**Background**

Warehouses and factories move heavy pallets between floor stores, low racks and production lines, often in two shifts. They want this work done without drivers. The product is a driverless straddle stacker: a battery-powered truck whose legs stand on both sides of the pallet while its forks lift it. We expect to build 120 a year.

The maker builds industrial trucks. It has its own steelwork, machining, plastics, electrical and assembly shops, and regular suppliers of castings, forgings, mouldings, extrusions, gears, hydraulics, drives and electronics.

**Goals**

- Carry 4,000 kg with its centre 500 mm from the fork face, and lift it by 3,000 mm.
- Tilt the forks at least 2° down and 4° up under that load.
- Lift the rated load at 0.2 m/s or faster.
- Travel at 6 km/h or faster with the rated load, drive end leading.
- Work 4 hours between charges, with 20 full lifts an hour and half the time spent driving.
- Find its way without marks or wires in the floor.
- At travel speed, stop before it touches a person in its path.

**Constraints**

- Pallets are 1,200 mm wide between the legs, with entries 100 mm high.
- Forks hang to ISO 2328, class 3A.
- Length with forks: at most 2,600 mm. Width: at most 1,950 mm.
- Height with the forks down: at most 2,900 mm, for doors.
- Turning radius: at most 2,000 mm.
- Mass with battery: at most 3,750 kg.
- The sites' chargers give 48 V. The truck must charge unattended at a dock and also from a hand-plugged lead.
- Indoors, on level concrete, 5 to 40 °C.
- ISO 3691-4 applies.

## Design

**What the load asks of the wheels**

The payload weighs 39.2 kN and the truck about 33 kN, so 72.6 kN stand on the floor. I put the load axle at y 1,728. The load centre lies at 1,195 + 500 = 1,695, which is 33 mm inside the axle, so the payload at rest does not tip the truck forward.

I estimate 27 kN on each load wheel and 19 kN on the drive wheel. Two wheels side by side in each leg would run cooler, but a second 125 mm tyre with its gap adds about 260 mm to a width of 1,734. That makes 1,994 mm against the limit of 1,950. One 330 × 125 polyurethane tyre rated at 3,500 kg (34 kN) does the job.

The legs stand 1,270 mm apart, which leaves 35 mm on each side of the pallet. Each is a box of a folded 10 mm shell, a 25 mm web and a 20 mm sole. At the front gusset, 27 kN × 0.878 m = 23.7 kN m. With a second moment of 55 × 10⁶ mm⁴, that gives about 46 MPa.

**Turning about the load axle**

A single steered drive wheel stands at the rear, with its steering axis on the centre line. Steered through 90° each way, it swings the truck about the middle of the load axle, and the furthest corner of the rubber edge passes at 1.80 m. With only 60° of steering the radius would be about 2.3 m, which fails.

Turning the wheel on the spot takes about 0.6 × 18.6 kN × 135/4 mm = 380 N m. The servo gives 3.2 N m × 45 × 5 × 0.8 = 576 N m through a planetary reducer and a 22:110 gear pair. A sealed slewing bearing, 160 × 295 × 35, carries the wheel unit. The traction motor stands still above it, so its cables never twist.

The traction motor gives 30 N m at 2,600 rpm. Through 24:1 that is 680 N m after losses, or 4.0 kN at the tyre. Rolling at 2% takes 1.5 kN.

**A mast that fits the doors**

A single-stage mast would have to reach the top of the raised carriage, 755 + 3,000 = 3,755 mm, and could not pass a 2,900 mm door. Three stages would fit, but they add rails, rollers and chains that the door height does not ask for. With two stages and 2:1 chains, a 1,500 mm cylinder stroke lifts the forks 3,000 mm and the rails end at 2,288 mm.

At full lift, the rollers between the stages are still 598 mm apart. The load stands 1,045 mm ahead of the cylinders: 39.2 × 1.045 = 41 kN m, or 34 kN on each roller. The 180 mm deep inner channels bear 41 × 10⁶ / (2 × 208,000) = 99 MPa from the payload alone. The top rollers run behind the inner rails' backs, where a channel has no flange. A 38 × 25 bar of wear steel, welded right through, gives them one. Each rail is straightened after that weld and before the cross members go on.

One central cylinder would push the inner mast's head beam in its middle, about 300 mm from each rail. Two cylinders of 65 mm bore behind the outer rails push it close beside the inner rails instead. They carry 2 × 43.8 kN for load, carriage and forks, plus 3.3 kN for the inner mast: 91 kN over 66.4 cm² is 137 bar. Each chain pulls 21.9 kN against a strength of 127 kN.

**Oil that holds the load**

A 23 cm³ pump at 2,900 rpm delivers 64 l/min, which raises the forks at 320 mm/s. At 157 bar this is 16.7 kW of oil, and a 20 kW motor drives it. The load presses two poppets shut: the check valve and the holding valve. On the way down, a regulator limits the flow to 64 l/min whatever the load.

**Tilting below the pivot**

The fork frame hangs on two 40 mm pins. Two 63 mm rams push its lower bar, 336 mm below. The load's 39.2 × 0.655 = 25.7 kN m, plus the frame, needs 39 kN from each ram, or 126 bar. They cover 3° down and 5° up. Four hoses feed them over pulleys of 60 mm bend radius.

**Where the battery goes**

Behind the drive, a 380 mm battery would make the truck 2.7 m long. It stands beside the drive instead. A lead-acid battery of equal energy, at 30 Wh/kg, weighs about 650 kg and takes the truck to 3,770 kg, over the limit. Lithium iron phosphate weighs 280 kg and accepts short charges. Pads in the rear skirt meet the dock, and a side socket takes the lead.

**Seeing the way and the people**

A navigation lidar on a pole looks over the lowered mast. A safety scanner low in the skirt has a 4 m field, and a second one on the boom looks for what overhangs it, up to 1.1 m out. Rubber edges run along the legs and round the rear corners. A stop shuts the valves, drops the contactor and applies both brakes.

When the forks lead, they arrive first, and a sensor that looks only ahead of each leg would miss someone standing between the two. So a scanner like the one in the skirt stands on a 10 mm shelf at each leg tip, and together they cover the truck's full width. They look across at 138 mm, over the lowered forks at 90 mm. A load that goes forks first is carried with the forks 200 mm up, which puts the pallet's underside at 190 mm, above their view. On the way to a pallet, their fields end just short of it. Only while the forks or a pallet between the legs stand in their view does the controller leave the pallet's own width out.

**How the pieces are made**

At 120 a year, cut, folded and welded plate suits the chassis, carriage and boom, because a new outline needs no tool. S355 takes most of the main loads; the leg shells, sheet covers and most brackets are S235. The upper mast ties join a band, a post and two arms in the narrow room behind each cylinder, so they are sand cast in weldable steel. Axle seats and ram lugs are bored first and then welded on a mandrel, so the large frames need no line boring there. The large cover and its panel are thermoformed ABS; an injection mould of that size is not justified for 120 covers a year.

Motors, gearbox, cylinders, chains, forks, bearings and sensors are bought. A board of our own switches the valves and lamps.

**Building and servicing it**

The chassis is welded and coated before anything is fitted. Wheels, hydraulics and electrics follow. The drive is built on the bench, enters from the rear and is lowered onto its bearers. The mast, with its carriage in it, drops between its cheeks, is shimmed there, and hangs on two pins and six M20 bolts. Forks, boom, battery and cover come last. With the cover off, drive, pump and controls come out to the rear; so does the battery, once the side socket is out.

**Check against the brief**

- Load and lift: 3,000 mm met; 4,000 kg at 500 mm is lifted with 157 of 180 bar on forks for 4,500 kg, but the fatigue of the mast's welds is still to be calculated, and the stability at full lift to be tested.
- Tilt: met, 3° down and 5° up against 2° and 4°, at 126 of 180 bar. At 3° down the lowered, empty forks clear the floor by about 6 mm, so a load must be raised before it is tilted down.
- Lifting speed: met by calculation, 320 mm/s against 200.
- Travel: met by calculation, 650°/s on a 343 mm tyre is 7 km/h against 6.
- Four hours: to be tested. Lifts take 1.2 kWh an hour, driving 1.75 and controls 0.3; 80% of 19.4 kWh lasts about 4.8 hours.
- Finding its way: to be tested on site. The raised mast shades part of the lidar's view.
- Stopping for people: to be tested. The drive wheel alone brakes; at a grip of only 0.5 the truck needs about 1.5 m plus reaction. The boom scanner's 1.1 m is too short for that, so it must look further out; going slower instead would miss the 6 km/h.
- Pallets: met, 35 mm a side, fork tops at 90 mm in entries of 100, if the tilt is held within 0.4°. Fork mounting: met, class 3A.
- Length 2,322 mm of 2,600, width 1,734 of 1,950, height 2,558 of 2,900, radius 1,800 of 2,000: met.
- Mass: met by calculation, 3,400 kg of 3,750; the first truck must be weighed.
- Charging at 48 V by dock and lead: drawn, for 150 and 160 A. The battery waits for a pilot signal; the buyer must say whether the sites' chargers give it and suit lithium cells.
- Indoor duty: to be tested, after a sum of the heat under the cover at 40 °C. ISO 3691-4: to be tested, once the performance levels of the safety functions are calculated.

The truck creeps at 0.3 m/s with its forks leading or raised. Three more weak spots stay open. No scanner covers the flanks, or the last 0.5 m before the fork face between the legs. A flank therefore swings over unscanned ground at 0.1 m/s at most, slow enough for the rubber edge to stop it, and if someone steps in between the leg tips while the truck stands, it waits for the reset button. Both gaps need sensors of their own before release. The top rollers press their tracks with an estimated 870 MPa, so track wear needs an endurance test. And 35 mm beside the pallet asks for accurate steering, whose error is still to be worked out.

design.py (build123d, millimetres) builds the pieces and their assembly, and ends with product, the parts list, where each made piece names the folder of its shop programs. Its other words: bodies: what moves as one, the first standing still; joins: how the copies of a body hold; joints: a tree, each at 0 in the pose drawn; stops: copies that meet at the end of a range; loops: pins that close a linkage; couples: gears, screws, belts and cables; rolls: how it runs on the floor; cables: drawn only; order: each copy with the way it comes from, and how far; show: about six seconds of the product at work; along: threaded on before the wire is fixed; carries: the load of its use; yearly: how many are made in a year; spec: the ratings, loads, sizes and flows of such a product; drives: what moves each axis; tools: tool points with their payload. Part 1 of 6:

FILE: design.py
"""Driverless straddle stacker, 4,000 kg, with a two-stage mast for 3,000 mm of lift.

x runs to the right as seen from the drive end, y toward the fork tips, z up.
Plates are drawn flat in the truck's own coordinates and stood up by side(), across() or level().
"""
import math
from functools import cache

from build123d import *


# ---------------------------------------------------------------- drawing aids
PITCH = {3: 0.5, 4: 0.7, 5: 0.8, 6: 1, 8: 1.25, 10: 1.5, 12: 1.75, 16: 2, 20: 2.5, 24: 3, 36: 4}  # ISO coarse threads
CLEAR = {3: 3.4, 4: 4.5, 5: 5.5, 6: 6.6, 8: 9, 10: 11, 12: 13.5, 16: 17.5, 20: 22, 24: 25}  # their clearance holes
UP = (Align.CENTER, Align.CENTER, Align.MIN)
DOWN = (Align.CENTER, Align.CENTER, Align.MAX)
CUT = Mode.SUBTRACT
BOTH = (-1, 1)  # left, right


def sin(degrees):
    return math.sin(math.radians(degrees))


def cos(degrees):
    return math.cos(math.radians(degrees))


def tan(degrees):
    return math.tan(math.radians(degrees))


def grid(xs, ys):
    return [(x, y) for x in xs for y in ys]


def both(*xs):
    return [s * x for x in xs for s in BOTH]


def ring(pcd, count, start=0):
    return [(pcd / 2 * cos(start + 360 * k / count), pcd / 2 * sin(start + 360 * k / count)) for k in range(count)]


# ---------------------------------------------------------------- sizes
# Red cover and control panel
BODY_HALF = 635
BODY_FRONT = 595
BULKHEAD_T = 20
BODY_BACK = BODY_FRONT - BULKHEAD_T  # the bulkhead's rear face
COVER_WALL = 5
COVER_FOOT = 185
COVER_FRONT = BODY_BACK - 2
COVER_BOW = 1800  # radius of the rear face, seen from above
COVER_REAR = -28
COVER_SET_IN = 0.5
COVER_DRAFT = 2  # the sides lean in from the side plates
SIDE_EDGE = [(150, COVER_FOOT), (184, 240), (228, 763, 3000), (322, 1288, 50), (COVER_FRONT, 1347)]  # where the red cover meets the side plate
COVER_ROWS = [  # middle y, z; shoulder y, z; the way that the face looks (0 rearward, 90 upward); edge radius; half width of the hollow
    (COVER_REAR, 160, COVER_REAR, 160, 0, 60, 440),
    (COVER_REAR, 310, COVER_REAR, 310, 0, 60, 440),
    (COVER_REAR, 460, COVER_REAR, 460, 0, 61, 440),
    (-19, 610, -24, 610, 0, 63, 438),
    (3, 760, -16, 760, 2, 66, 434),
    (30, 910, -4, 910, 5, 70, 430),
    (62, 1060, 14, 1060, 9, 74, 428),
    (97, 1190, 38, 1195, 16, 77, 428),
    (134, 1285, 78, 1305, 28, 80, 430),
    (200, 1360, 158, 1388, 46, 82, 435),
    (300, 1408, 282, 1429, 67, 84, 442),
    (440, 1425, 435, 1443, 83, 86, 450),
    (600, 1434, 600, 1452, 90, 86, 455)]
HOLLOW_FLANK = 110  # width of the slope from the hollow up to a shoulder
SCOOP_FOOT, SCOOP_DEEP = 563, 15  # the two scoops beside the middle rib
RIB_HALF = [(SCOOP_FOOT, 150), (1000, 215)]
BADGE = [(0, 985), (160, 985, 40), (214, 1029), (309, 1088, 15), (335, 1155, 5), (137, 1155, 10), (105, 1122, 10), (0, 1122)]
BADGE_Y, BADGE_RIM, BADGE_FLANK = 36, 12, 50
TRIM = [(508, 191, 4), (362, 418, 45)]
TRIM_T = 1.5
BOND, BADGE_BOND = 0.1, 0.35  # adhesive lines
PANEL_SILL, PANEL_HALF = 1256, 353
PANEL_WINDOW = [(312, PANEL_SILL, 28), (PANEL_HALF, 1365, 150), (PANEL_HALF, 1500)]  # seen from the rear
PANEL_LAP = 15
PANEL_WALL = 3
PANEL_NET = (34, 29)  # the rows of the cover that the panel follows, and their points to each side
DESK = (158, 1293)  # a point on the panel's flat face
DESK_SLOPE = 31
DESK_OUTLINE = [(228, -30, 25), (272, 20, 60), (286, 184, 25)]
DESK_FLANK = 40  # slope of the recess's sides
BUTTON_HOLE = 22.5  # IEC 60947-5-1
DEVICE_DEEP = 42  # behind the panel
BUTTON_ROW, SWITCH_ROW = 130, 12
BUTTON_X = (-181, -101, 101, 181)
DISPLAY = (196, 84, 42)  # width, height, and its middle up the desk
SHOULDER_STOP = (74, 42)  # row and point of the cover that carry a stop button
STOP_GRIP = COVER_WALL + 1.5  # its ring bears on the curved inside
TONGUE_X, TONGUE_Z = (458, 567), 152  # the screws in the skirt's band
TONGUE = (22, 8, 135, 205)  # width, thickness, foot, tip
FOOT_RAIL = (420, 580, 12)  # from x to x, thickness
HEAD_BLOCK = (524, 20, 30, 1422)  # x, width, length, height of its screw
INSERT = (7, 12)  # its heat-set insert M6: outside, length

# Chassis
UNDERSIDE = 60
SIDE_T = 15
SIDE_IN = BODY_HALF - SIDE_T
SIDE_REAR = 122
SHUT_LINE = 2  # gap round the red cover
SIDE_TOP = SIDE_EDGE[-1][1] - SHUT_LINE
BULKHEAD_TOP = [(BODY_HALF, 1450, 85), (505, 1450, 200), (405, 1434, 200)]
HOSE_WINDOW = (-130, 130, 120, 230)
HARNESS_D, HARNESS_HOLES = 50, [(-430, 1340), (430, 1340), (-101, 1375)]
VENTS, VENT_PITCH, VENT_HIGH, VENT_SLOPE = 6, 41, 17, 20
VENT_FRONT, VENT_TOP, VENT_LONG, VENT_GROWTH = 520, 866, 135, 7
TANK_SCREWS = grid((270, 483), (309, 574))
SOCKET_WINDOW = (308, 401, 983, 1036)
SOCKET_SCREWS = grid([(SOCKET_WINDOW[0] + SOCKET_WINDOW[1]) / 2], (968, 1051))
FAN_AT, FAN_PITCH = (450, 709), 105
BAND_R, BAND_T, BAND_ANGLE = 1470, 10, 24.9
SKIRT_T, SKIRT_TOP, SKIRT_ANGLE = 15, 138, 25.3
SKIRT_R = BAND_R + SKIRT_T
SKIRT_AT = Pos(0, 1450, 0)  # the centre of the skirt's arc
SKIRT_NOTCH = (226, 199, 80)  # half widths at its foot and its top, height
SCANNER_NOTCH = (28, 100)  # half width, sill
SCANNER_SCREWS = grid(both(14), [-27.5])
CHARGER = (145, 110, 113, 62, 22)  # x, z, width, height, depth
CHARGER_SCREWS = grid(both(49), [-14])
POWER_PAD, PILOT_PAD, PAD_T = (24, 54), (32, 26), 3  # width, height
POWER_PADS, PILOT_PADS = grid(both(31), [0]), grid([0], both(14.5))
POWER_PAD_SCREWS, PILOT_PAD_SCREWS = grid([0], both(15)), grid(both(9), [0])
CONTACT_SCREWS = [(x + u, y + v) for pads, screws_at in ((POWER_PADS, POWER_PAD_SCREWS), (PILOT_PADS, PILOT_PAD_SCREWS)) for x, y in pads for u, v in screws_at]
PAD_STUD = (8, 14)  # diameter, length
EDGE_LEAD = (415, 112)  # where a safety edge's cable enters
FLOOR_T = 30
BEARER_X, BEARER_T, BEARER_REAR, BEARER_TOP = 235, 40, 25, 480
BEARER_SCREWS = (70, 190, 310, 430)
BEARER_HOLE = (90, 150, 50)  # y, z, diameter of the cable way
SHELF_Z, SHELF_T, SHELF_X, SHELF_REAR = 880, 15, -330, 290
CHEEK_T, CHEEK_FRONT, CHEEK_TOP = 30, 915, 1110
SILL_T, SILL_FRONT = 40, 698
GUSSET_FRONT, GUSSET_T, REAR_GUSSET_T = 850, 30, 20
GUSSET_TOP, GUSSET_KNEE, GUSSET_TOE = 524, 511, (787, 285)
GUSSET_COVER_T, GUSSET_HOLE = 3, (652, 264)
GUSSET_COVER_LONG = GUSSET_FRONT - GUSSET_T - BODY_FRONT - SHUT_LINE
GUSSET_SCREW_X, GUSSET_SCREW_IN = 462, 11
LUG_T = 12

# Legs and load wheels
LEG_OUT = 823
LEG_WIDE = LEG_OUT - BODY_HALF
LEG_MIDDLE = (LEG_OUT + BODY_HALF) / 2
LEG_TOP, LEG_REAR = 253, 319
LEG_SHELL_T, LEG_BEND = 10, 15
LEG_WEB_T, LEG_SOLE_T, LEG_END_T, TOE_T = 25, 20, 12, 10
NOSE_PLAN = [(BODY_HALF, 108), (LEG_OUT, 240, 80)]
NOSE_LOW, NOSE_CREST, NOSE_WALL, NOSE_EDGE = 160, 258, 14, 12
AXLE_Y, LOAD_WHEEL_D, LOAD_WHEEL_W = 1728, 330, 125
AXLE_Z = LOAD_WHEEL_D / 2
WHEEL_CHEEK_T, WHEEL_CHEEK_HALF = 25, 180
LEG_FRONT = AXLE_Y - WHEEL_CHEEK_HALF - LEG_END_T
LEG_TIP = AXLE_Y + WHEEL_CHEEK_HALF
HOOD_TOP, HOOD_EAVE, HOOD_SIDE_T, HOOD_T = 348, 268, 10, 6
HOOD_SEAM, HOOD_FOOT = 3, 40  # the shut line under each side, and the feet at its ends on which it is welded
HOOD_R = (WHEEL_CHEEK_HALF ** 2 + (HOOD_TOP - HOOD_EAVE) ** 2) / (2 * (HOOD_TOP - HOOD_EAVE))
TYRE_SEAT = 270  # press-on tyre
BAND_BORE = 269.8  # of a tyre's steel band as sold; it is drawn stretched to its seat
WHEEL_BEARING = (50, 110, 27)  # 6310
WHEEL_FLOAT = 0.5  # each side, between the welded cheeks
WHEEL_DISH = (220, 8)  # diameter, depth
AXLE_SOCKET = 12  # depth of the axle's seat in the outer cheek
JIG_PLAY = 0.2  # of a pin in seats that are bored first and then welded in line on a mandrel
AXLE_SEAT = WHEEL_BEARING[0] + JIG_PLAY
SLIP, GRIP, BEARING_GRIP = 0.03, 0.09, 0.03  # clearance off a shaft; drawn interference of a tyre and of a bearing's outer ring
EDGE_Z, EDGE_RAIL_T, EDGE_RAIL_W = 94, 6, 22
EDGE_D, EDGE_REACH, EDGE_END = 24, 44, 433
TOE_SHELF, TOE_SHELF_Z, TOE_PLAY = (50, 60), 80, 3  # half width and reach; its top; room behind the scanner that stands on it
TOE_LEAD = (26, 98)  # diameter and z of the cable's hole in the toe plate
LEG_VENT, LEG_CABLE_WAY = (14, 100), (22, 680, 160)  # diameter and z in the leg's end; diameter, y and z in its web
CHEEK_PLUG_WELDS = grid(both(50, 150), [EDGE_Z - AXLE_Z])  # for the edge rail

STEER_Y = 215
DRIVE_WHEEL_D, DRIVE_WHEEL_W, DRIVE_WHEEL_X = 343, 135, -20
DRIVE_Z = DRIVE_WHEEL_D / 2
HUB_FACE, HUB_PILOT, RIM_WEB, RIM_BORE = -35, 80, 15, 240
WHEEL_BOLTS = ring(125, 7)
BEVEL_RATIO, HELICAL_RATIO, LAYSHAFT_X = 6, 4, 85
GEARBOX_TOP, GEARBOX_SPIGOT = 413, 120
HUB_BEARING, HUB_BEARING_X = (60, 110, 22), (0, 143)  # 30212
LAY_BEARING, LAY_BEARING_Z = (30, 55, 13), (283, 330)  # 6006
MODULE, RING_TEETH, PINION_TEETH, BACKLASH = 3, 110, 22, 0.15
GEAR_W, GEAR_HUB = 30, 5
PINION_Y = STEER_Y + MODULE * (RING_TEETH + PINION_TEETH) / 2
STEER_REDUCER = 45
SLEW = (160, 295, 35)
RING_PILOT = SLEW[0] - 0.06
SLEW_Z = GEARBOX_TOP + GEAR_W + GEAR_HUB
SLEW_INNER_SCREWS, SLEW_OUTER_SCREWS = ring(188, 8, 22.5), ring(272, 12, 15)
DRIVE_PLATE_T, DRIVE_PLATE_Y = 40, (-180, 260)  # about the steering axis
SLEW_PILOT = SLEW_Z + SLEW[2] - BEARER_TOP
SLEW_RELIEF = (244, 6)  # diameter, depth
DRIVE_PLATE_TOP = BEARER_TOP + DRIVE_PLATE_T
MOTOR_D, MOTOR_FLANGE, MOTOR_FLANGE_T, MOTOR_SPIGOT = 230, 250, 15, 180  # IEC flange FF215
MOTOR_SCREWS = ring(215, 4, 45)
TRACTION_LONG, PUMP_MOTOR_LONG = 300, 380
BRAKE_D, BRAKE_H, BRAKE_SCREWS = 165, 66, ring(145, 3, 90)
ENCODER_H, MOTOR_ENCODER_SCREWS = 36, ring(72, 2)
REDUCER_H, REDUCER_NOSE, REDUCER_SCREWS = 105, 80, grid(both(44), both(44))
SERVO_LONG, SERVO_BRAKE_H, SERVO_ENCODER_H = 140, 35, 35
PINION_BORE, PINION_W, PINION_HUB, PINION_LONG = 32, 34, 56, 59
KEY, KEY_LONG, KEY_PROUD = 10, 50, 3  # DIN 6885 key 10 x 8; 117 MPa on its flank at the peak torque
KEYWAY = PINION_BORE / 2 + KEY_PROUD + 0.3
PINION_Z = GEARBOX_TOP - 2
ZERO_SWITCH, ZERO_FLAG_H, ZERO_GAP = (155, 0), 6, 2  # it senses a screw's head on the ring gear
GUARD_T, GUARD_FLOOR, GUARD_HOLE = 3, 393, 244  # two sheets round the steering gears
GUARD_SCREWS = grid(both(200), [BEARER_TOP + DRIVE_PLATE_T / 2])

# Mast
RAIL_OUT, RAIL_REAR, RAIL_TOP = 389, 700, 2288
RAIL_DEEP, RAIL_T = 180, 20
OUTER_W, INNER_W = 60, 55
RAIL_HOLES = grid([RAIL_OUT - 14], (1555, 1605, 1630, 1895))  # in the rear face, for cable ties
MAST_GAP = 2  # to each cheek; shims fill it once the mast hangs on its pins
CHEEK_IN = RAIL_OUT + MAST_GAP
CHEEK_OUT = CHEEK_IN + CHEEK_T
RAIL_WEB = RAIL_OUT - RAIL_T  # inside of the outer rail's web
INNER_OUT = RAIL_OUT - OUTER_W - 2  # back of the inner rail
INNER_REAR = RAIL_REAR + RAIL_T + 1
INNER_FOOT, INNER_TOP = 70, 2270
TRACK_W, TRACK_T, TRACK_FOOT = 38, 25, 260  # the inner rail's running flange
TRACK_REAR = INNER_REAR + 5  # it passes the outer rail's flange with 6 of room, and touches only the top roller or the slide pad behind it
TRACK_BEVEL = 6  # on both faces; the rear is gouged back to the front's weld, and both are ground flush
SLIDE_PAD, SLIDE_PLAY, SLIDE_GRIP = (26, 14, 16), 0.75, 0.035  # diameter; its spigot's diameter and length
STROKE = 1500
LIFT_X, LIFT_Y = 337, 650
# A roller has 0.5 of play between its rail's flanges, and presses them with under 750 MPa at the rated load; a top roller its hard track with 870
ROLLER_D, TOP_ROLLER_D, ROLLER_W, ROLLER_BORE = 139.5, 107.5, 36, 55
TOP_ROLLER_W = 30  # its tread stays 2 clear of the track's weld
RACE_W, ROLLER_LIP = 28, 3  # its inner ring, and how far its tread stands out behind that
STUB_SHOULDER, STUB_SPIGOT, STUB_LONG = 5, 22, 30
STUB_REACH = RAIL_WEB - INNER_OUT - 0.3  # to the face of its thrust pad
SHIMS_D, SHIMS_T = 68, 2  # behind each roller; a pack of 0 to 4 sets the side play at the tightest point of the stroke
RACE_SEAT = STUB_SHOULDER + SHIMS_T
TOP_ROLLER = (TRACK_REAR + TRACK_T + TOP_ROLLER_D / 2 + 0.25, 2230)
SLIDE_PAD_X = RAIL_WEB - SLIDE_PAD[0] / 2 - 6
FOOT_ROLLER = (RAIL_REAR + RAIL_DEEP / 2, 132)
MAST_PIN, MAST_PIN_D, MAST_PIN_PCD, MAST_PIN_HEAD = (820, 1054), 40, 66, (90, 8)
MAST_BOLTS = grid([735], (300, 370, 440))
MID_TIE_Z, MID_TIE_T, MID_TIE_REAR = 1480, 50, 502
TIE_PLATE = (272, 1465, 1545, 6)  # half width, foot, top, thickness
TIE_PLATE_SCREWS = grid(both(222, 260), [MID_TIE_Z + MID_TIE_T / 2])
TIE_PLATE_HOLES = grid(both(126), (TIE_PLATE[1] + 16, TIE_PLATE[2] - 16))
JOGGLE_HALF, JOGGLE_T = 140, 8  # the raised middles of tie plate and boom plate are welded on
TOP_TIE_Z, TOP_TIE_TOP, TOP_TIE_REAR, TOP_TIE_T, TOP_TIE_END = 2175, 2260, 500, 50, 287
TOP_BAR_H, TOP_BAR_BEVEL = 80, 10
POST_X, POST_FRONT = (306, 364), 570
TIE_POCKET, TIE_HEEL = LIFT_Y - 50, 17  # the casting fills the room behind the cylinder, and a heel takes the rail's corner
TIE_ARM_LAP, TIE_EAR_T = 140, 18  # on the rail's back
TIE_HAUNCH = (680, 64, 34)  # the cone that blends band and ear: y, radius, depth
CABLE_LUG_AT, CABLE_LUG = (520, 2112), (16, 18, 6)  # y, z; reach, height, thickness
ARM_Z, ARM_END = (1840, 1900), 186
TIE_ROUND = 6
HEAD_BEAM_Z, HEAD_BEAM_T, HEAD_BEAM_REAR = 2175, 50, 655
HEAD_RIB = (60, 40)  # depth, height; with it the head beam bears 65 MPa at the rated load
HEAD_GUSSET_T, HEAD_GUSSET_REAR = 30, 660
TIE_HALF = INNER_OUT - 7  # how far the inner mast's cross members reach over its rails
SENSOR_TAB, SENSOR_TAB_Z, SENSOR_TAB_HOLE = (30, 40, 6), 1630, 19  # reach, height, thickness
INNER_TIE_Z, INNER_TIE_T = (330, 1508), 20
LIFT_BARREL, LIFT_BORE, LIFT_ROD, LIFT_SPIGOT = 80, 65, 45, 24  # bore and spigot
LIFT_FOOT, LIFT_TOP, LIFT_PORT = UNDERSIDE + SILL_T, 2113, 140
BLEED_Z = 2045
CLAMP_Z, CLAMP_H, CLAMP_ARM_T = 1710, 50, 12
CLAMP_PAD, CLAMP_ARM_X = (705, 800), RAIL_OUT + CLAMP_ARM_T  # the arm stands on a pad of its own thickness
CLAMP_SCREWS = grid([LIFT_Y + 18], (CLAMP_Z - 15, CLAMP_Z + 15))
SHEAVE_Y, SHEAVE_Z = 705, 2075
CHAIN_X, CHAIN_R = 212, 85
CHAIN_PLATE, CHAIN_PAIR, CHAIN_PIN = 18, 6.6, 7.94  # leaf chain BL646: height of its plates, thickness of two, pin
SHEAVE_W, SHEAVE_GROOVE = 48, 41  # ISO 4347 asks for 39.4 between the flanges
SHEAVE_BEARING = (50, 80, 40)  # SL04 5010
SHEAVE_SEAT = [CHAIN_X + v for v in both(SHEAVE_BEARING[2] / 2)]
SHEAVE_BORE, SHEAVE_COLLAR = 72, 62  # each touches one ring of the bearing
CIRCLIP = (47, 2.15, 2, 4.5)  # DIN 471 50 x 2: groove, its width, thickness, shaft beyond it
BRACKET_X, BRACKET_T, BRACKET_REACH = 238, 25, 55
HOSE_X, HOSE_R, HOSE_D = (152, 172), 60, 12  # thermoplastic mast hose DN6, SAE 100R18, 210 bar; it may bend to R35
HOSE_REAR, HOSE_FRONT = SHEAVE_Y - HOSE_R, SHEAVE_Y + HOSE_R
SIGNAL_X, SIGNAL_D = -101, 8  # hybrid drag-chain cable, a Cat 5e quad and four supply cores; it may flex at 7.5 diameters
PULLEY_Z, PULLEY_D, PULLEY_BORE, PULLEY_PIN = 2090, 134, 35, 25
PULLEY_HEAD = (44, 3)  # of the sleeve, sunk in the hose pulley: diameter, thickness
RIBS, RIB_T, RIB_POCKET = 10, 3, (24, 49, 6, 3.5)  # the pockets between them: radius from and to, depth, corner
PULLEY_WINDOW, PULLEY_WINDOWS = 18, ring(64, 8)
HANGER_X, HANGER_T, HANGER = 133, 8, (22, -20, 75)  # half width; foot and top, from the pulley's axis
HANGER_BLOCK = (25, 40, 10)  # half width, foot, thickness
HOSE_KEEPER = (43, 20, 4, 70)  # length, width, thickness, height over the pulley's axis
HANGER_SCREWS = grid(both(11), [52])
HANGER_IN = HANGER_X + HANGER_T
ANCHOR_HEAD, ANCHOR_ROD = (36, 50), 253
ANCHOR_SLOT, ANCHOR_SLOT_DEEP, ANCHOR_PIN_D, ANCHOR_PIN_DROP = 7, 21, 8, 9.5
ANCHOR_CLIP = (6, 12, 0.7)  # DIN 6799: groove, outside, thickness
REAR_ANCHOR_Z, FRONT_ANCHOR_Z, ANCHOR_D = 1944, 470, 24
# A rear anchor screws into its tie; the set screw keeps it from turning
ANCHOR_LOCK = (8, 12, SHEAVE_Y - CHAIN_R + ANCHOR_D / 2, sum(ARM_Z) / 2)  # thread, length, y and z of its tip
HOSE_TAB = (137, 634, 10)  # inner end, front face, thickness
HOSE_CLAMP_AT = (sum(HOSE_X) / 2, sum(ARM_Z) / 2 - 4)
HOSE_CLAMP_HALF, HOSE_CLAMP_T = 22.5, 2 * (HOSE_REAR - HOSE_TAB[1])
PULLEY_END = 2 * HOSE_CLAMP_AT[0] - HANGER_IN
SPRING_LUG_T, SPRING_LUG_SCREWS = 6, grid([SIGNAL_X], (514, 534))
ENCODER_AT, ENCODER = (100, 727), (88, 70, 93)  # a draw-wire encoder on a tongue of the sill; its wire runs up to the carriage itself
ENCODER_FLANGE, ENCODER_NOZZLE = (130, 5), 12  # length, thickness; height
ENCODER_SCREWS = grid(both(55), [0])
WIRE_AT, WIRE_EYE = (ENCODER_AT[0], ENCODER_AT[1] + 20), (6, 10, 19)  # the eye's thread, its length, and its height to the wire

# Lamps on the rails
BEACON_AT, BEACON_Z, BEACON_D, BEACON_H = (455, 771), 1914, 80, 121
BEACON_SCREWS = grid([BEACON_AT[1] - 25, BEACON_AT[1] + 25], [BEACON_Z + 35])
BEACON_HOLES, BEACON_STUD = ring(54, 3), (5, 17)  # thread, length
INDICATOR_AT, INDICATOR_Z = (441, 765), 1595
INDICATOR_SCREWS = grid([INDICATOR_AT[1] - 10, INDICATOR_AT[1] + 10], [INDICATOR_Z - 32])
BRACKET_SHEET, BEND = 4, 4

# Carriage, fork frame and forks
CARRIAGE_IN, CARRIAGE_T = 240, 25
CARRIAGE_OUT = CARRIAGE_IN + CARRIAGE_T
CARRIAGE_REAR, CARRIAGE_FRONT, CARRIAGE_FOOT, CARRIAGE_TOP = 770, 935, 90, 678
CARRIAGE_ROLLERS = grid([INNER_REAR + RAIL_DEEP / 2], (130, 710))
CARRIAGE_EAR = (860, 755)  # front and top of the plate round the upper roller
TOP_BEAM_Z, TOP_BEAM_HALF = 554, 530
ANCHOR_BEAM = (735, 850, 380, 40)  # rear, front, underside, thickness
HOSE_NOTCH = HOSE_FRONT + HOSE_CLAMP_T / 2  # the hoses are laid into it from the rear and clamped
OVERRUN = 10  # past full lift, the carriage's stop meets the sheave bracket
STOP_Z = SHEAVE_Z - BRACKET_REACH - STROKE - OVERRUN
LOW_BEAM_T = 40
TILT_Y, TILT_Z, TILT_RANGE = 1040, 500, (-3, 5)
TILT_PIN, TILT_BUSH, TILT_LUG_T, TILT_EYE = 40, 44, 30, 48
BUSH_GRIP = 0.08
TILT_LUG_X = (CARRIAGE_IN - 1.5 - TILT_LUG_T, CARRIAGE_OUT + 1.5)  # a lug on each side of a carriage plate; 19 MPa on their bushes
TILT_PIN_X = CARRIAGE_IN + CARRIAGE_T / 2
TILT_PIN_HALF = TILT_LUG_X[1] + TILT_LUG_T + 2 - TILT_PIN_X
GREASE_WAY, NIPPLE_THREAD, NIPPLE_DEEP = 3.5, 6, 8
NIPPLE = (5.5, 7, 3, 6.5, 10.5)  # length of its thread; hexagon: across flats, height; head: diameter, top
RAM_X, RAM_PIN, RAM_EYE_W = 190, 25, 30
RAM_LUG_T, RAM_LUG_HALF, RAM_LUG_REACH, RAM_EYE_PLAY = 15, 28, 40, 1
KEEPER_OUT, KEEPER_T = 8.5, 5  # a pin's screw lies so far outside its shank
FORK_FACE, FORK_T, FORK_W, FORK_LONG, FORK_Z, FORK_X, FORK_TOP = 1195, 50, 150, 1070, 40, 275, 698
FORK_TAPER, FORK_TIP_T, LOAD_CENTRE = 560, 16, 500
BAR_T, BAR_HALF = 40, 455
BAR_FRONT = FORK_FACE - FORK_T
BAR_REAR = BAR_FRONT - BAR_T
BAR_FOOT = FORK_Z + 76  # ISO 2328 class 3A
BAR_TOP = BAR_FOOT + 508
UPPER_BAR_H, LOWER_BAR_H = 170, 110
LIP_T, LIP_H, LIP_ANGLE = 21.5, 20, 20
NOTCH_X, NOTCH_W, NOTCH_DEEP = both(115, 195, FORK_X, 355), 19, 14
STILE_W, STILE_T, STILE_BEVEL = 120, BAR_T, 17
STILE_X = both(220, BAR_HALF - STILE_W / 2)  # the inner two stand between the rams and the tilt lugs
STILE_FOOT, STILE_TOP = BAR_FOOT + LOWER_BAR_H, BAR_TOP - UPPER_BAR_H
RAM_Z = BAR_FOOT + LIP_H + RAM_LUG_HALF  # the forks' lower hooks slide under the lugs
RAM_REAR = CARRIAGE_REAR + LOW_BEAM_T + RAM_LUG_REACH
RAM_FRONT = BAR_REAR - RAM_LUG_REACH
HOOP_T, HOOP_W, HOOP_R, HOOP_FOOT, HOOP_TOP = 10, 60, 90, 130, 1305
HOOP_BOLTS = grid([BAR_REAR + BAR_T / 2], (170, 528, 580))
REST_RAIL = (788, 35, 20)  # underside, height, depth
REST_BAR_X, REST_BAR = (-306, -153, 0, 153, 306), (8, 35)
REST_POST = (50, 480, 1102)  # depth, foot, top
CAMERA_AT, CAMERA_TOP = (-499, 820), 880
JUNCTION_AT = (-20, 800)
TILT_SENSOR_DROP = 80
PALLET_SWITCH_BOX = (20, 24)  # it hangs under the lower bar between the forks, and looks at the pallet's deck
BOX_SCREWS = grid(both(42), [0])

# Sensor boom
BOOM_PLATE_T, BOOM_PLATE_HALF = 6, 274
BOOM_FACE = TOP_TIE_REAR - BOOM_PLATE_T
BOOM_ROOT = BOOM_FACE - JOGGLE_T
BOOM_SCREWS = grid(both(222, 256), [2215])
BOOM_SHELF = (62, 2190, 2268, 55)  # width, foot, top, reach
BOOM_SHELF_X = (BOOM_SCREWS[1][0] + BOOM_SCREWS[3][0]) / 2
ROOT_SCREWS = grid(both(35), [2222])  # inside the arm
BOOM_HALF, BOOM_TOP, BOOM_NOSE = 60, 2244, -26
SADDLE_HALF, SADDLE_REAR, SADDLE_HOLE = 97, 280, (400, 2212)
POLE_Y, POLE, POLE_TOP = 318, (40, 60, 3), 2405
POLE_FOOT = BOOM_TOP + BRACKET_SHEET
LEVEL_T, LEVEL_GAP = 6, 30
LEVEL_SCREWS = ring(150, 3, -90)
LIDAR_Z = POLE_TOP + 2 * LEVEL_T + LEVEL_GAP
LIDAR_W, LIDAR_TOP = 102, 2558
LIDAR_SCREWS = grid(both(30), both(38))
BOOM_SCANNER_Z, BOOM_SCANNER_BACK = 2166, 125
BOOM_SCANNER_SCREWS = [(50, 2168), (43, 2213)]  # it swings about the first, in the slot of the second
BOOM_SCANNER_SWING = 28  # from upright; it is set to this on site, where its plane passes under the guard and meets the floor 1.1 m behind the skirt
BOOM_SCANNER_HEAD = (-10, -2, 35)  # y of its cap's face, and of its window's two ends; the cap stays 4 from the guard at full swing
LAMP_REACH, LAMP_LONG = 74, 155
SIDE_LAMP = (289, 378, 2215)
REAR_LAMP, LAMP_POST = (0, 212, 2174), (10, 16)  # its bolt comes down from the top of the arm, through a tube of this bore and diameter
BOOM_BOX_Y, CABLE_WAY = 420, 22

# Hydraulics
PUMP_AT = (-475, 430)
GEAR_PUMP_SCREWS = ring(116, 2)
PUMP_Z = SHELF_Z + SHELF_T
TANK = (-290, 225, 570, 325, 552)  # inner end, rear, front, bottom, top of the walls
TANK_T, TANK_PLATE_T, TANK_TOP_T = 3, 6, 12
TANK_OUT = TANK_PLATE_T - SIDE_IN
TANK_LID = TANK[4] + TANK_TOP_T
PORT, SMALL_PORT, PLUG, FILLER = 27, 16, 22, 20  # ISO 9974 ports for pipes of 20 and 12, DIN 908 plugs, the tank's filler
FINE = {SMALL_PORT: 1.5, FILLER: 1.5, PLUG: 1.5, PORT: 2}  # their pitches
STUD_LONG, PORT_DEEP, FITTING_H, SMALL_FITTING_H = 14, 17, 45, 32
PIPE_D, PIPE_BORE = 20, 16  # the pump's 64 l/min run at 5.3 m/s
SUCTION, SUCTION_PITCH, SUCTION_BORE = 36, 2, 28  # M36 x 2; the pump's 64 l/min run at 1.7 m/s
DIP = 205  # strainer and return tube end so far under the tank's top
BLOCK_AT, BLOCK = (-350, 777), (140, 190, 100)
VALVE_U, VALVE_V, BLOCK_LEVELS = both(29), (56, 0, -56), (67, 24)  # the cartridges' columns and rows; heights of their side and nose ports
CARTRIDGES = ("Relief valve", "Lowering valve", "Flow regulator", "Lift valve", "Check valve", "Holding valve")  # down the left column, then down the right
GALLERY, SMALL_GALLERY = 18, 10  # 64 l/min run at 4.2 m/s
SPOT_DEEP, SPOT_OVER = 1, 11  # a spot face is so much wider than its thread
CHAMBER_DEEP, LAND, LAND_DEEP, SEAL_LEAD = 44, 23, 59, 0.8  # a two-port cavity M27 x 2, ISO 7789: side chamber, reamed land, and the 30 degree lead-ins of its seals
COIL_D, SENSOR_D, SENSOR_LONG = 44, 22, 45
BLOCK_SCREWS = grid(both(58), both(84))
VALVE_BLOCK_SCREWS = [(BLOCK_AT[0] + u, BLOCK_AT[1] + v) for u, v in BLOCK_SCREWS]
FILTER_AT, BREATHER_AT, DRAIN_AT = (-400, 330), (-540, 280), (-450, 400)
FILTER_HEAD_H, FILTER_INLET = 56, (65, 34)  # an inlet's reach and height
DRAIN_BOSS = (40, 15)
TILT_VALVE_Z = 900
TILT_VALVE_SCREWS = grid(both(45), (TILT_VALVE_Z - 62, TILT_VALVE_Z + 62))
TEE_SCREWS = grid(both(18), [LIFT_Y + 16])

# Electrics
BATTERY = (285, 612, 190, 570, 840)  # x from and to, y from and to, height
BATTERY_Z = UNDERSIDE + FLOOR_T
BATTERY_SCREW_X, BATTERY_FOOT_Y, BATTERY_EAR_Z = (350, 520), 170, 975
CONTROL_PLATE, CONTROL_T = (258, 660, 1320), 10  # half width, foot, top
CONTROL_Y = BODY_BACK - CONTROL_T
CONTROL_PLATE_SCREWS = grid(both(CONTROL_PLATE[0] - 12), (CONTROL_PLATE[1] + 12, 990, 1120))
UNITS = {  # x, z, width, height, depth
    "Pump inverter": (-135, 1225, 220, 160, 75),
    "Navigation computer": (125, 1235, 220, 130, 60),
    "Converter": (-145, 1060, 160, 90, 45),
    "Contactor": (40, 1060, 90, 70, 75),
    "Main fuse": (165, 1060, 120, 45, 35),
    "Branch fuses": (165, 1125, 120, 45, 35),
    "Safety controller": (30, 925, 130, 100, 55),
    "Radio switch": (180, 925, 110, 100, 40),
    "Steering drive": (-140, 765, 140, 110, 55),
    "Horn": (-28, 720, 70, 60, 35),
    "Traction inverter": (125, 770, 220, 160, 75)}
BOARD_AT, BOARD, BOARD_GAP = (-145, 925), (160, 100, 1.6), 8
BOARD_SCREWS = grid(both(BOARD[0] / 2 - 5), both(BOARD[1] / 2 - 5))
BOARD_ROW, PLUG_PITCH = 38, 3.81  # its plugs stand in two rows, so far from its middle
BOARD_PLUGS = {  # along the row, upper (1) or lower row, poles; each has screw flanges and its own width, so it fits one socket only
    "supply": (-60, 1, 2), "lamps": (-5, 1, 14), "bus": (50, 1, 6), "valves": (-34, -1, 10), "coil": (50, -1, 4)}
BOARD_OUTPUTS = {  # plug, its pair of poles, watts switched
    "left beacon": ("lamps", 0, 5), "left indicator": ("lamps", 1, 2), "fan": ("lamps", 2, 5), "horn": ("lamps", 3, 6), "right indicator": ("lamps", 4, 2), "right beacon": ("lamps", 5, 5),
    "warning lamps": ("lamps", 6, 36),
    "lift": ("valves", 0, 20), "lowering": ("valves", 1, 26), "tilt back": ("valves", 2, 30), "tilt forward": ("valves", 3, 30), "holding": ("valves", 4, 20), "contactor": ("coil", 0, 12)}
FAN_GAP, FAN_T, FAN_GUARD_T = 8, 25, 2

# Standard parts
SOCKET_HEAD = {3: (5.5, 2.5), 4: (7, 3), 5: (8.5, 4), 6: (10, 5), 8: (13, 6), 10: (16, 8), 12: (18, 10), 16: (24, 14)}  # ISO 4762: head, key
HEXAGON_HEAD = {6: (10, 4), 8: (13, 5.3), 12: (18, 7.5), 20: (30, 12.5)}  # ISO 4017: across flats, height
BUTTON_HEAD = {5: (9.5, 2.75, 3), 6: (10.5, 3.3, 4), 8: (14, 4.4, 5)}  # ISO 7380: head, height, key
SUNK_HEAD = {4: 8.96, 6: 13.44, 8: 17.92, 16: 33.6}  # ISO 10642
NUT = {5: (8, 4.7), 6: (10, 5.2), 8: (13, 6.8), 12: (18, 6), 24: (36, 21.5)}  # ISO 4032; M12 is thin, ISO 4035


# ---------------------------------------------------------------- places and sketches
def side(x):
    """A plate drawn in (y, z) that grows from x toward +x."""
    return Plane.YZ.offset(x).location


def across(y):
    """A plate drawn in (x, z) that grows from y toward the rear."""
    return Plane.XZ.offset(-y).location


def level(z):
    return Pos(0, 0, z)


def flip(s, thick=0):
    """For s = -1, a plate drawn on the right is turned over onto the left."""
    return Pos() if s > 0 else Pos(0, 0, thick) * Rot(0, 180, 0)


def facing(at, way, x_dir=None):
    """A place whose z points along way."""
    way = Vector(way).normalized()
    return Plane(at, x_dir or ((0, 1, 0) if abs(way.X) > 0.9 else Vector(1, 0, 0) - way * way.X), way).location


def sides(x, thick):
    """A left and a right plate, each from x outward."""
    return [side(-x - thick), side(x)]


def flipped(place, thick=0):
    return [place * flip(s, thick) for s in BOTH]


def pair(x, y, z=0):
    return [Pos(s * x, y, z) for s in BOTH]


def outward(x, y, z, way=1):
    """A left and a right place whose z looks outward (1) or inward (-1), with y up."""
    return [facing((s * x, y, z), (s * way, 0, 0), (0, s * way, 0)) for s in BOTH]


def ahead(x, y, z):
    """A place whose z looks toward the forks, with y up."""
    return facing((x, y, z), (0, 1, 0), (-1, 0, 0))


def behind(x, y, z):
    return across(y) * Pos(x, z)


def then(places, *shifts):
    """Each of the shifts from each of the places; a number is a shift along z."""
    return [place * (level(shift) if isinstance(shift, (int, float)) else shift) for place in places for shift in shifts]


def mirrored(*half):
    """The corners of a symmetric outline from those of its right half."""
    return [*half, *[(-c[0], *c[1:]) for c in reversed(half) if c[0]]]


def outline(*corners, on=Plane.XY):
    """A sketch through corners (u, v) or (u, v, radius)."""
    turn = sum(a[0] * b[1] - a[1] * b[0] for a, b in zip(corners, corners[1:] + corners[:1]))
    with BuildSketch() as sketch:
        Polygon(*[c[:2] for c in (corners if turn > 0 else corners[::-1])], align=None)
        for u, v, radius in (c for c in corners if len(c) > 2):
            fillet(sketch.vertices().sort_by_distance((u, v, 0))[0], radius)
    return on * sketch.sketch


def oblong(u0, u1, v0, v1, radius=0, on=Plane.XY):
    return outline(*[(*c, radius) if radius else c for c in ((u0, v0), (u1, v0), (u1, v1), (u0, v1))], on=on)


def relieved(u, v, way=1):
    """An inside corner that opens up and to the right (1) or left (-1), cut back for the edge of the plate that sits in it."""
    return [(u + way * a, v + b, *r) for a, b, *r in ((6, 0), (-1, -7, 3), (-7, -1, 3), (0, 6))]


def half_section(*corners):
    """The (radius, z) outline of a turned piece."""
    return outline(*corners, on=Plane.XZ)


def strip(thick, radius, *line, on=Plane.XY):
    """The section of a bent sheet. It lies to the left of line; radius is the inside of its bends."""
    points = [Vector(*p) for p in line]
    ways = [(b - a).normalized() for a, b in zip(points, points[1:])]
    near, far = [], []
    for p, a, b in zip(points, ways[:1] + ways, ways + ways[-1:]):
        turn = a.cross(b).Z
        q = p + Vector(-a.Y - b.Y, a.X + b.X) * (thick / (1 + a.dot(b)))
        bent = abs(turn) > 1e-6
        near.append((p.X, p.Y, radius + thick * (turn > 0))[:2 + bent])
        far.append((q.X, q.Y, radius + thick * (turn < 0))[:2 + bent])
    return outline(*near, *far[::-1], on=on)


@cache
def tapped(d, depth):
    """A blind tapped hole from z = 0 down, with the tap drill's run-out and point."""
    core, floor = (d - PITCH[d]) / 2, depth + 3 * PITCH[d]
    with BuildPart() as hole:
        revolve(half_section((0, 0), (d / 2, 0), (d / 2, -depth), (core, -depth), (core, -floor), (0, -floor - core * tan(31))), Axis.Z)
    return hole.part


def drill(d, *spots):
    """Through holes in the piece that is being built."""
    with Locations(*spots):
        Hole(d / 2)


def tap(d, depth, *places):
    with Locations(*places):
        add(tapped(d, depth), mode=CUT)


def blind(d, depth, *places):
    """Blind holes from z = 0 down, with the drill's point."""
    for place in places:
        revolve(place * half_section((0, 0), (d / 2, 0), (d / 2, -depth), (0, -depth - d / 2 * tan(31))), Axis(place.position, Plane(place).z_dir), mode=CUT)


def rod(d, z0, z1, *spots, mode=Mode.ADD):
    with Locations(*spots or [(0, 0)]), Locations((0, 0, (z0 + z1) / 2)):
        Cylinder(d / 2, abs(z1 - z0), mode=mode)


def block(x0, x1, y0, y1, z0, z1, radius=0, mode=Mode.ADD):
    extrude(oblong(x0, x1, y0, y1, radius, on=Plane.XY.offset(z0)), z1 - z0, mode=mode)


def spin(*corners, mode=Mode.ADD):
    revolve(half_section(*corners), Axis.Z, mode=mode)


def hexagon(across_flats, z0, z1, mode=Mode.ADD):
    extrude(outline(*ring(across_flats / cos(30), 6), on=Plane.XY.offset(z0)), z1 - z0, mode=mode)


def bore_profile(d, z0, z1, lead=0.5):
    """The corners of a bore with a lead-in at both ends, from z1 down to z0."""
    return [(d / 2 + lead, z1), (d / 2, z1 - lead), (d / 2, z0 + lead), (d / 2 + lead, z0)]


def rim_profile(d, z0, z1, lead=0.5):
    return [(d / 2 - lead, z0), (d / 2, z0 + lead), (d / 2, z1 - lead), (d / 2 - lead, z1)]


def creases(piece, where, plan=None):
    """The sharp edges of a piece at whose middle where(point) holds; with a plan, those that stand over its outline."""
    normals, line = {}, plan and plan.faces()[0].outer_wire()
    for face in piece.faces():
        for edge in face.edges():
            normals.setdefault(edge, []).append(face.normal_at(edge @ 0.5))
    over = lambda p: not plan or line.distance_to(Vector(p.X, p.Y, line.center().Z)) < 0.01
    return [e for e, n in normals.items() if n[0].get_angle(n[-1]) > 8 and where(e @ 0.5) and all(over(e @ t) for t in (0, 0.5, 1))]


def outer_thread(d, z0, z1, pitch=None, at=(0, 0)):
    return [{"male": True, "d": d, "pitch": pitch or PITCH[d], "from": [*at, z0], "to": [*at, z1]}]


def inner_threads(d, depth, places, pitch=None):
    """The tapped holes of a bought unit, each going down from its place."""
    return [{"male": False, "d": d, "pitch": pitch or PITCH[d], "from": list(p.position), "to": list((p * Pos(0, 0, -depth)).position)} for p in places]


def on_face(z, spots, way=1):
    """Places on the level face z, which looks up (1) or down (-1)."""
    return [facing((x, y, z), (0, 0, way)) for x, y in spots]


# ---------------------------------------------------------------- red cover and panel
def ramp(t):
    t = min(max(t, 0), 1)
    return t * t * (3 - 2 * t)


def bow(x, radius=COVER_BOW):
    return radius - math.sqrt(radius ** 2 - x ** 2)


def outside(x, y, half):
    """How far (x, y) lies outside the symmetric outline with this right half; 0 inside it."""
    corners, x = [c[:2] for c in mirrored(*half)], abs(x)
    nearest, within = math.inf, False
    for (a, b), (c, d) in zip(corners, corners[1:] + corners[:1]):
        t = min(max(((x - a) * (c - a) + (y - b) * (d - b)) / ((c - a) ** 2 + (d - b) ** 2), 0), 1)
        nearest = min(nearest, math.hypot(x - a - t * (c - a), y - b - t * (d - b)))
        within ^= (b > y) != (d > y) and x < a + (y - b) * (c - a) / (d - b)
    return 0 if within else nearest


def cover_row(v):
    """The cover's sizes at v rows from its foot, on a smooth curve through COVER_ROWS."""
    k = min(max(int(v), 0), len(COVER_ROWS) - 2)
    t, row = v - k, []
    for column in zip(*COVER_ROWS):
        column = (2 * column[0] - column[1], *column, 2 * column[-1] - column[-2])
        a, b, c, d = column[k:k + 4]
        p, q = [2 * m * n / (m + n) if m * n > 0 else 0 for m, n in ((b - a, c - b), (c - b, d - c))]
        row.append(b + (c - b) * ramp(t) + t * (1 - t) * ((1 - t) * p - t * q))
    return row


def cover_face(x, v):
    """The point of the cover's face at x on row v: shoulders, hollow, scoops, rib and the badge's boss."""
    y0, z0, y1, z1, look, _, hollow = cover_row(v)
    rise = ramp((abs(x) - hollow) / HOLLOW_FLANK + 0.5)
    y, z = y0 + (y1 - y0) * rise + bow(x) * cos(look) ** 2, z0 + (z1 - z0) * rise
    (low, narrow), (high, wide) = RIB_HALF
    rib = narrow + (wide - narrow) * (z - low) / (high - low)
    scoop = ramp((abs(x) - rib) / 36 + 0.5) * ramp((hollow - abs(x)) / 40 + 0.5)
    y += SCOOP_DEEP * scoop * min(max((z - SCOOP_FOOT) / 160, 0), 1) * ramp((1200 - z) / 200)
    if 900 < z < 1240:
        y += (BADGE_Y + bow(x) - y) * ramp(1 - (outside(x, z, BADGE) - BADGE_RIM) / BADGE_FLANK)
    return Vector(x, y, z)


@cache
def side_step():
    """The side plate as the red cover meets it, run on past the cover's ends."""
    (y0, z0), (y1, z1), *_, (y2, z2, _), (y3, z3) = SIDE_EDGE
    foot, front = z0 - (z1 - z0), COVER_ROWS[-1][0] + 20
    return outline((y0 - (y1 - y0), foot), *SIDE_EDGE[1:-1], (front, z3 + (z3 - z2) * (front - y3) / (y3 - y2)), (front, foot), on=Plane.YZ)


def cover_line(v, reach=135):
    """The right half of row v: across the face, round the edge and down the side, which ends flush with the side plate."""
    look, radius = cover_row(v)[4:6]
    inward = Vector(0, cos(look), -sin(look))
    lean = math.degrees(math.asin((BODY_HALF - radius) / COVER_BOW)) * cos(look) ** 2
    end = BODY_HALF - COVER_SET_IN - radius * (cos(COVER_DRAFT) - sin(lean))
    corner, flange = cover_face(end, v) + inward * radius * (cos(lean) - sin(COVER_DRAFT)), 0
    for _ in range(6):
        flange += side_step().wire().distance_to(Vector(0, corner.Y, corner.Z) + inward * flange)
    points = [cover_face((end - flange * tan(COVER_DRAFT)) * k / 40, v) for k in range(41)]
    centre = points[-1] + (inward * cos(lean) - Vector(sin(lean), 0, 0)) * radius
    for k in range(1, 8):
        angle = lean + (90 - COVER_DRAFT - lean) * k / 7
        points.append(centre + (Vector(sin(angle), 0, 0) - inward * cos(angle)) * radius)
    return points + [points[-1] + (inward + Vector(tan(COVER_DRAFT), 0, 0)) * (reach * k) for k in (0.1, 0.24, 0.44, 0.7, 1)]


def whole(half):
    return [Vector(-p.X, p.Y, p.Z) for p in half[:0:-1]] + half


def beneath(net, depth):
    """A net of points, moved by depth into the surface that it spans."""
    def slope(line, k):
        return line[min(k + 1, len(line) - 1)] - line[max(k - 1, 0)]
    columns = list(zip(*net))
    return [[p - slope(row, j).cross(slope(columns[j], i)).normalized() * depth for j, p in enumerate(row)] for i, row in enumerate(net)]


def curve(points):
    return Edge.make_spline(points, parameters=list(range(len(points))))


def wall_sections(outer, inner):
    """Closed sections of a wall between two nets; the first lies level and the last stands upright."""
    sections = []
    for k, (a, b) in enumerate(zip(outer, inner)):
        if k == 0:
            z = min(p.Z for p in a + b)
            a, b = [[Vector(p.X, p.Y, z) for p in row] for row in (a, b)]
        if k == len(outer) - 1:
            a, b = [[Vector(p.X, COVER_ROWS[-1][0], p.Z) for p in row] for row in (a, b)]
        sections.append(Wire([curve(a), Edge.make_line(a[-1], b[-1]), curve(b[::-1]), Edge.make_line(b[0], a[0])]))
    return sections


@cache
def cover_net():
    return [whole(cover_line(k / 7)) for k in range(7 * (len(COVER_ROWS) - 1) + 1)]


def shoulder_stops():
    """Where the two stop buttons stand on the cover's rounded edges."""
    i, j = SHOULDER_STOP
    rows = cover_net()[i - 1:i + 2]
    middle = len(rows[1]) // 2
    return [facing(rows[1][k], rows[1][k] - beneath(rows, 1)[1][k]) for k in (middle - j, middle + j)]

def make_red_cover():
    with BuildPart() as cover:
        add(Solid.make_loft(wall_sections(cover_net(), beneath(cover_net(), COVER_WALL))))
        extrude(outline((-100, COVER_FOOT), *SIDE_EDGE, (COVER_FRONT, 1500), (-100, 1500), on=Plane.YZ.offset(-700)), 1400, mode=Mode.INTERSECT)
        extrude(outline(*mirrored(*PANEL_WINDOW), on=Plane.XZ), -BODY_FRONT, mode=CUT)
        rod(BUTTON_HOLE, -20, 20, *shoulder_stops(), mode=CUT)
    return cover.part


DESK_PLANE = Plane((0, *DESK), (1, 0, 0), (0, -sin(DESK_SLOPE), cos(DESK_SLOPE)))


def desk_hollow(depth):
    """The recess of the flat desk, grown by depth."""
    with BuildPart() as hollow:
        floor = offset(outline(*mirrored(*DESK_OUTLINE)), depth * tan(45 - DESK_FLANK / 2), mode=Mode.PRIVATE)
        extrude(DESK_PLANE.offset(-depth) * floor, 45, taper=-DESK_FLANK)
        fillet(hollow.faces().sort_by(Axis(DESK_PLANE.origin, DESK_PLANE.z_dir))[0].edges(), 10 + depth)
    return hollow.part


def panel_body(depth):
    """All that lies more than depth under the panel's face, which follows the inside of the cover."""
    rows, half = PANEL_NET
    net = [row[len(row) // 2 - half:len(row) // 2 + half + 1] for row in beneath(cover_net(), COVER_WALL + BOND + depth)[-rows:]]
    with BuildPart() as body:
        extrude(Shell.make_loft([Wire([curve(row)]) for row in net]).face(), 300, dir=(0, 0, -1))
        add(desk_hollow(depth), mode=CUT)
        fillet(body.faces().filter_by(lambda f: f.inner_wires())[0].inner_wires()[0].edges(), 10 - depth)
    return body.part


def desk_holes():
    return [*grid((0, *BUTTON_X), [BUTTON_ROW]), *grid(both(BUTTON_X[-1]), [SWITCH_ROW]), (0, DISPLAY[2])]


def make_panel():
    half = PANEL_HALF + PANEL_LAP
    with BuildPart() as panel:
        add(panel_body(0))
        block(-half, half, 0, COVER_FRONT, PANEL_SILL - PANEL_LAP, 1500, mode=Mode.INTERSECT)
        add(panel_body(PANEL_WALL), mode=CUT)
        rod(BUTTON_HOLE, -8, 8, *[DESK_PLANE.location * Pos(*spot) for spot in desk_holes()], mode=CUT)
    return panel.part


def bowed_plate(face, y):
    """A thin sheet formed warm to the cover's bow, whose back passes through y."""
    drum = (Pos(0, y + COVER_BOW) * Cylinder(COVER_BOW, 1400, align=UP, rotation=(0, 0, 90))).faces().filter_by(GeomType.CYLINDER)[0]
    shape = extrude(Plane.XZ.offset(-300) * face, 400)
    with BuildPart() as plate:
        thicken((drum & shape).faces()[0], TRIM_T)
    return plate.part


def make_badge_plate():
    return bowed_plate(offset(outline(*mirrored(*BADGE[1:-1])), -2, kind=Kind.INTERSECTION), BADGE_Y - BADGE_BOND)


def make_lower_trim():
    return bowed_plate(outline(*mirrored(*TRIM)), COVER_REAR - BOND)


def make_foot_rail():
    """Bonded inside the cover's foot; it drops over two tongues"""
    x0, x1, thick = FOOT_RAIL
    with BuildPart() as rail:
        rod(2 * (COVER_BOW - COVER_WALL - BOND), 0, thick, (0, COVER_REAR + COVER_BOW))
        extrude(outline((x0, 0), (x1 - 8, 0), (x1 - 8, 68), (x1 + 18, 95), (x1 + 18, 138, 8), (x0, 78, 8)), thick, mode=Mode.INTERSECT)
        with Locations(*[SKIRT_AT * on_skirt(x, 0, BAND_R - BAND_T) * Pos(0, 0, -TONGUE[1] / 2) for x in tongue_spots()]):
            Box(TONGUE[0] + 1, 3 * thick, TONGUE[1] + 1, mode=CUT)
    return rail.part


def tongue_spots():
    return [x * (BAND_R - BAND_T) / BAND_R for x in TONGUE_X]


def make_cover_tongue():
    half, thick, foot, tip = TONGUE[0] / 2, TONGUE[1], TONGUE[2] - TONGUE_Z, TONGUE[3] - TONGUE_Z
    with BuildPart() as tongue:
        extrude(outline(*mirrored((half, foot, 3), (half, tip - 6), (half - 3, tip, 2))), thick)
        drill(6, (0, 0))
    return tongue.part


def make_head_block():
    """Bonded under the cover's shoulder; a screw through the bulkhead holds it"""
    x, thick, length, z = HEAD_BLOCK
    rear, front = [cover_face(x, v) for v in (11.6, 11.8)]
    top = lambda y: rear.Z + (front.Z - rear.Z) * (y - rear.Y) / (front.Y - rear.Y) - COVER_WALL - BOND
    with BuildPart() as piece:
        extrude(outline((BODY_BACK - length, z - 12), (BODY_BACK, z - 12), (BODY_BACK, top(BODY_BACK)), (BODY_BACK - length, top(BODY_BACK - length))), thick)
        seat, r, deep = facing((BODY_BACK, z, thick / 2), (1, 0, 0)), INSERT[0] / 2, INSERT[1] + 2
        revolve(seat * half_section((0, 0), (r, 0), (r, -deep), (0, -deep - r * tan(31))), Axis(seat.position, (1, 0, 0)), mode=CUT)
    return piece.part


def make_cover_insert():
    with BuildPart() as insert:
        rod(INSERT[0], -INSERT[1], 0)
        drill(6, (0, 0))
    return insert.part


def device_back(panel=PANEL_WALL):
    """The threaded neck of a 22 mm panel device, and the body that holds its contacts and terminals."""
    rod(22, -panel - 12, 0)
    rod(19, -panel - DEVICE_DEEP, -panel - 12)


def make_button(head_d, head_h):
    with BuildPart() as button:
        device_back()
        spin((0, 0), (15, 0), (15, 5), (head_d / 2, 5.5), (head_d / 2, head_h, 2), (0, head_h))
    return button.part


def make_shoulder_stop():
    """A low mushroom head on its neck."""
    with BuildPart() as button:
        device_back(STOP_GRIP)
        spin((0, 0), (14, 0), (14, 4), (11, 4), (11, 13), (19, 13), (19, 22, 3), (0, 22))
    return button.part


def make_key_switch():
    with BuildPart() as switch:
        add(make_button(26, 9))
        extrude(outline(*mirrored((4, 9), (4, 20), (11, 24, 2), (11, 44, 6)), on=Plane.YZ), 1.5, both=True)
    return switch.part


def make_service_socket():
    with BuildPart() as socket:
        device_back()
        extrude(Rot(0, 0, 25) * oblong(-18, 18, -18, 18, 3), 5)
        rod(22, 5, 8)
    return socket.part


def make_fixing_ring():
    with BuildPart() as piece:
        hexagon(27, -8, 0)
        drill(22, (0, 0))
    return piece.part


def make_display():
    """A flat screen that mounts like a button, by a 22 mm neck."""
    wide, high, _ = DISPLAY
    with BuildPart() as display:
        block(-wide / 2, wide / 2, -high / 2, high / 2, 0, 7, 12)
        block(6 - wide / 2, wide / 2 - 6, 6 - high / 2, high / 2 - 6, 6, 7, 7, CUT)
        device_back()
    return display.part


# ---------------------------------------------------------------- chassis
def make_bulkhead():
    with BuildPart() as plate:
        extrude(outline(*mirrored((SIDE_IN, UNDERSIDE), (SIDE_IN, SIDE_TOP), (BODY_HALF, SIDE_TOP), *BULKHEAD_TOP)), BULKHEAD_T)
        block(*HOSE_WINDOW, 0, BULKHEAD_T, 30, CUT)
        drill(HARNESS_D, *HARNESS_HOLES)
        drill(CLEAR[6], *grid(both(HEAD_BLOCK[0]), [HEAD_BLOCK[3]]))
        drill(8, *CONTROL_PLATE_SCREWS, *VALVE_BLOCK_SCREWS, *TILT_VALVE_SCREWS)
        drill(12, *grid(BATTERY_SCREW_X, [BATTERY_EAR_Z]))
    return plate.part


def side_plate():
    edge = [(y + SHUT_LINE, z - SHUT_LINE, *r) for y, z, *r in SIDE_EDGE[-2::-1]]
    with BuildPart() as plate:
        extrude(outline((SIDE_REAR, UNDERSIDE), (BODY_FRONT, UNDERSIDE), (BODY_FRONT, SIDE_TOP), (BODY_BACK, SIDE_TOP), *edge, (SIDE_REAR, edge[-1][1])), SIDE_T)
        for k in range(VENTS):
            long, top = VENT_LONG + VENT_GROWTH * k, VENT_TOP - VENT_PITCH * k
            low = top - long * tan(VENT_SLOPE)
            extrude(outline((VENT_FRONT, top, 2), (VENT_FRONT - long, low, 2), (VENT_FRONT - long, low - VENT_HIGH, 2), (VENT_FRONT, top - VENT_HIGH, 2)), SIDE_T, mode=CUT)
    return plate.part
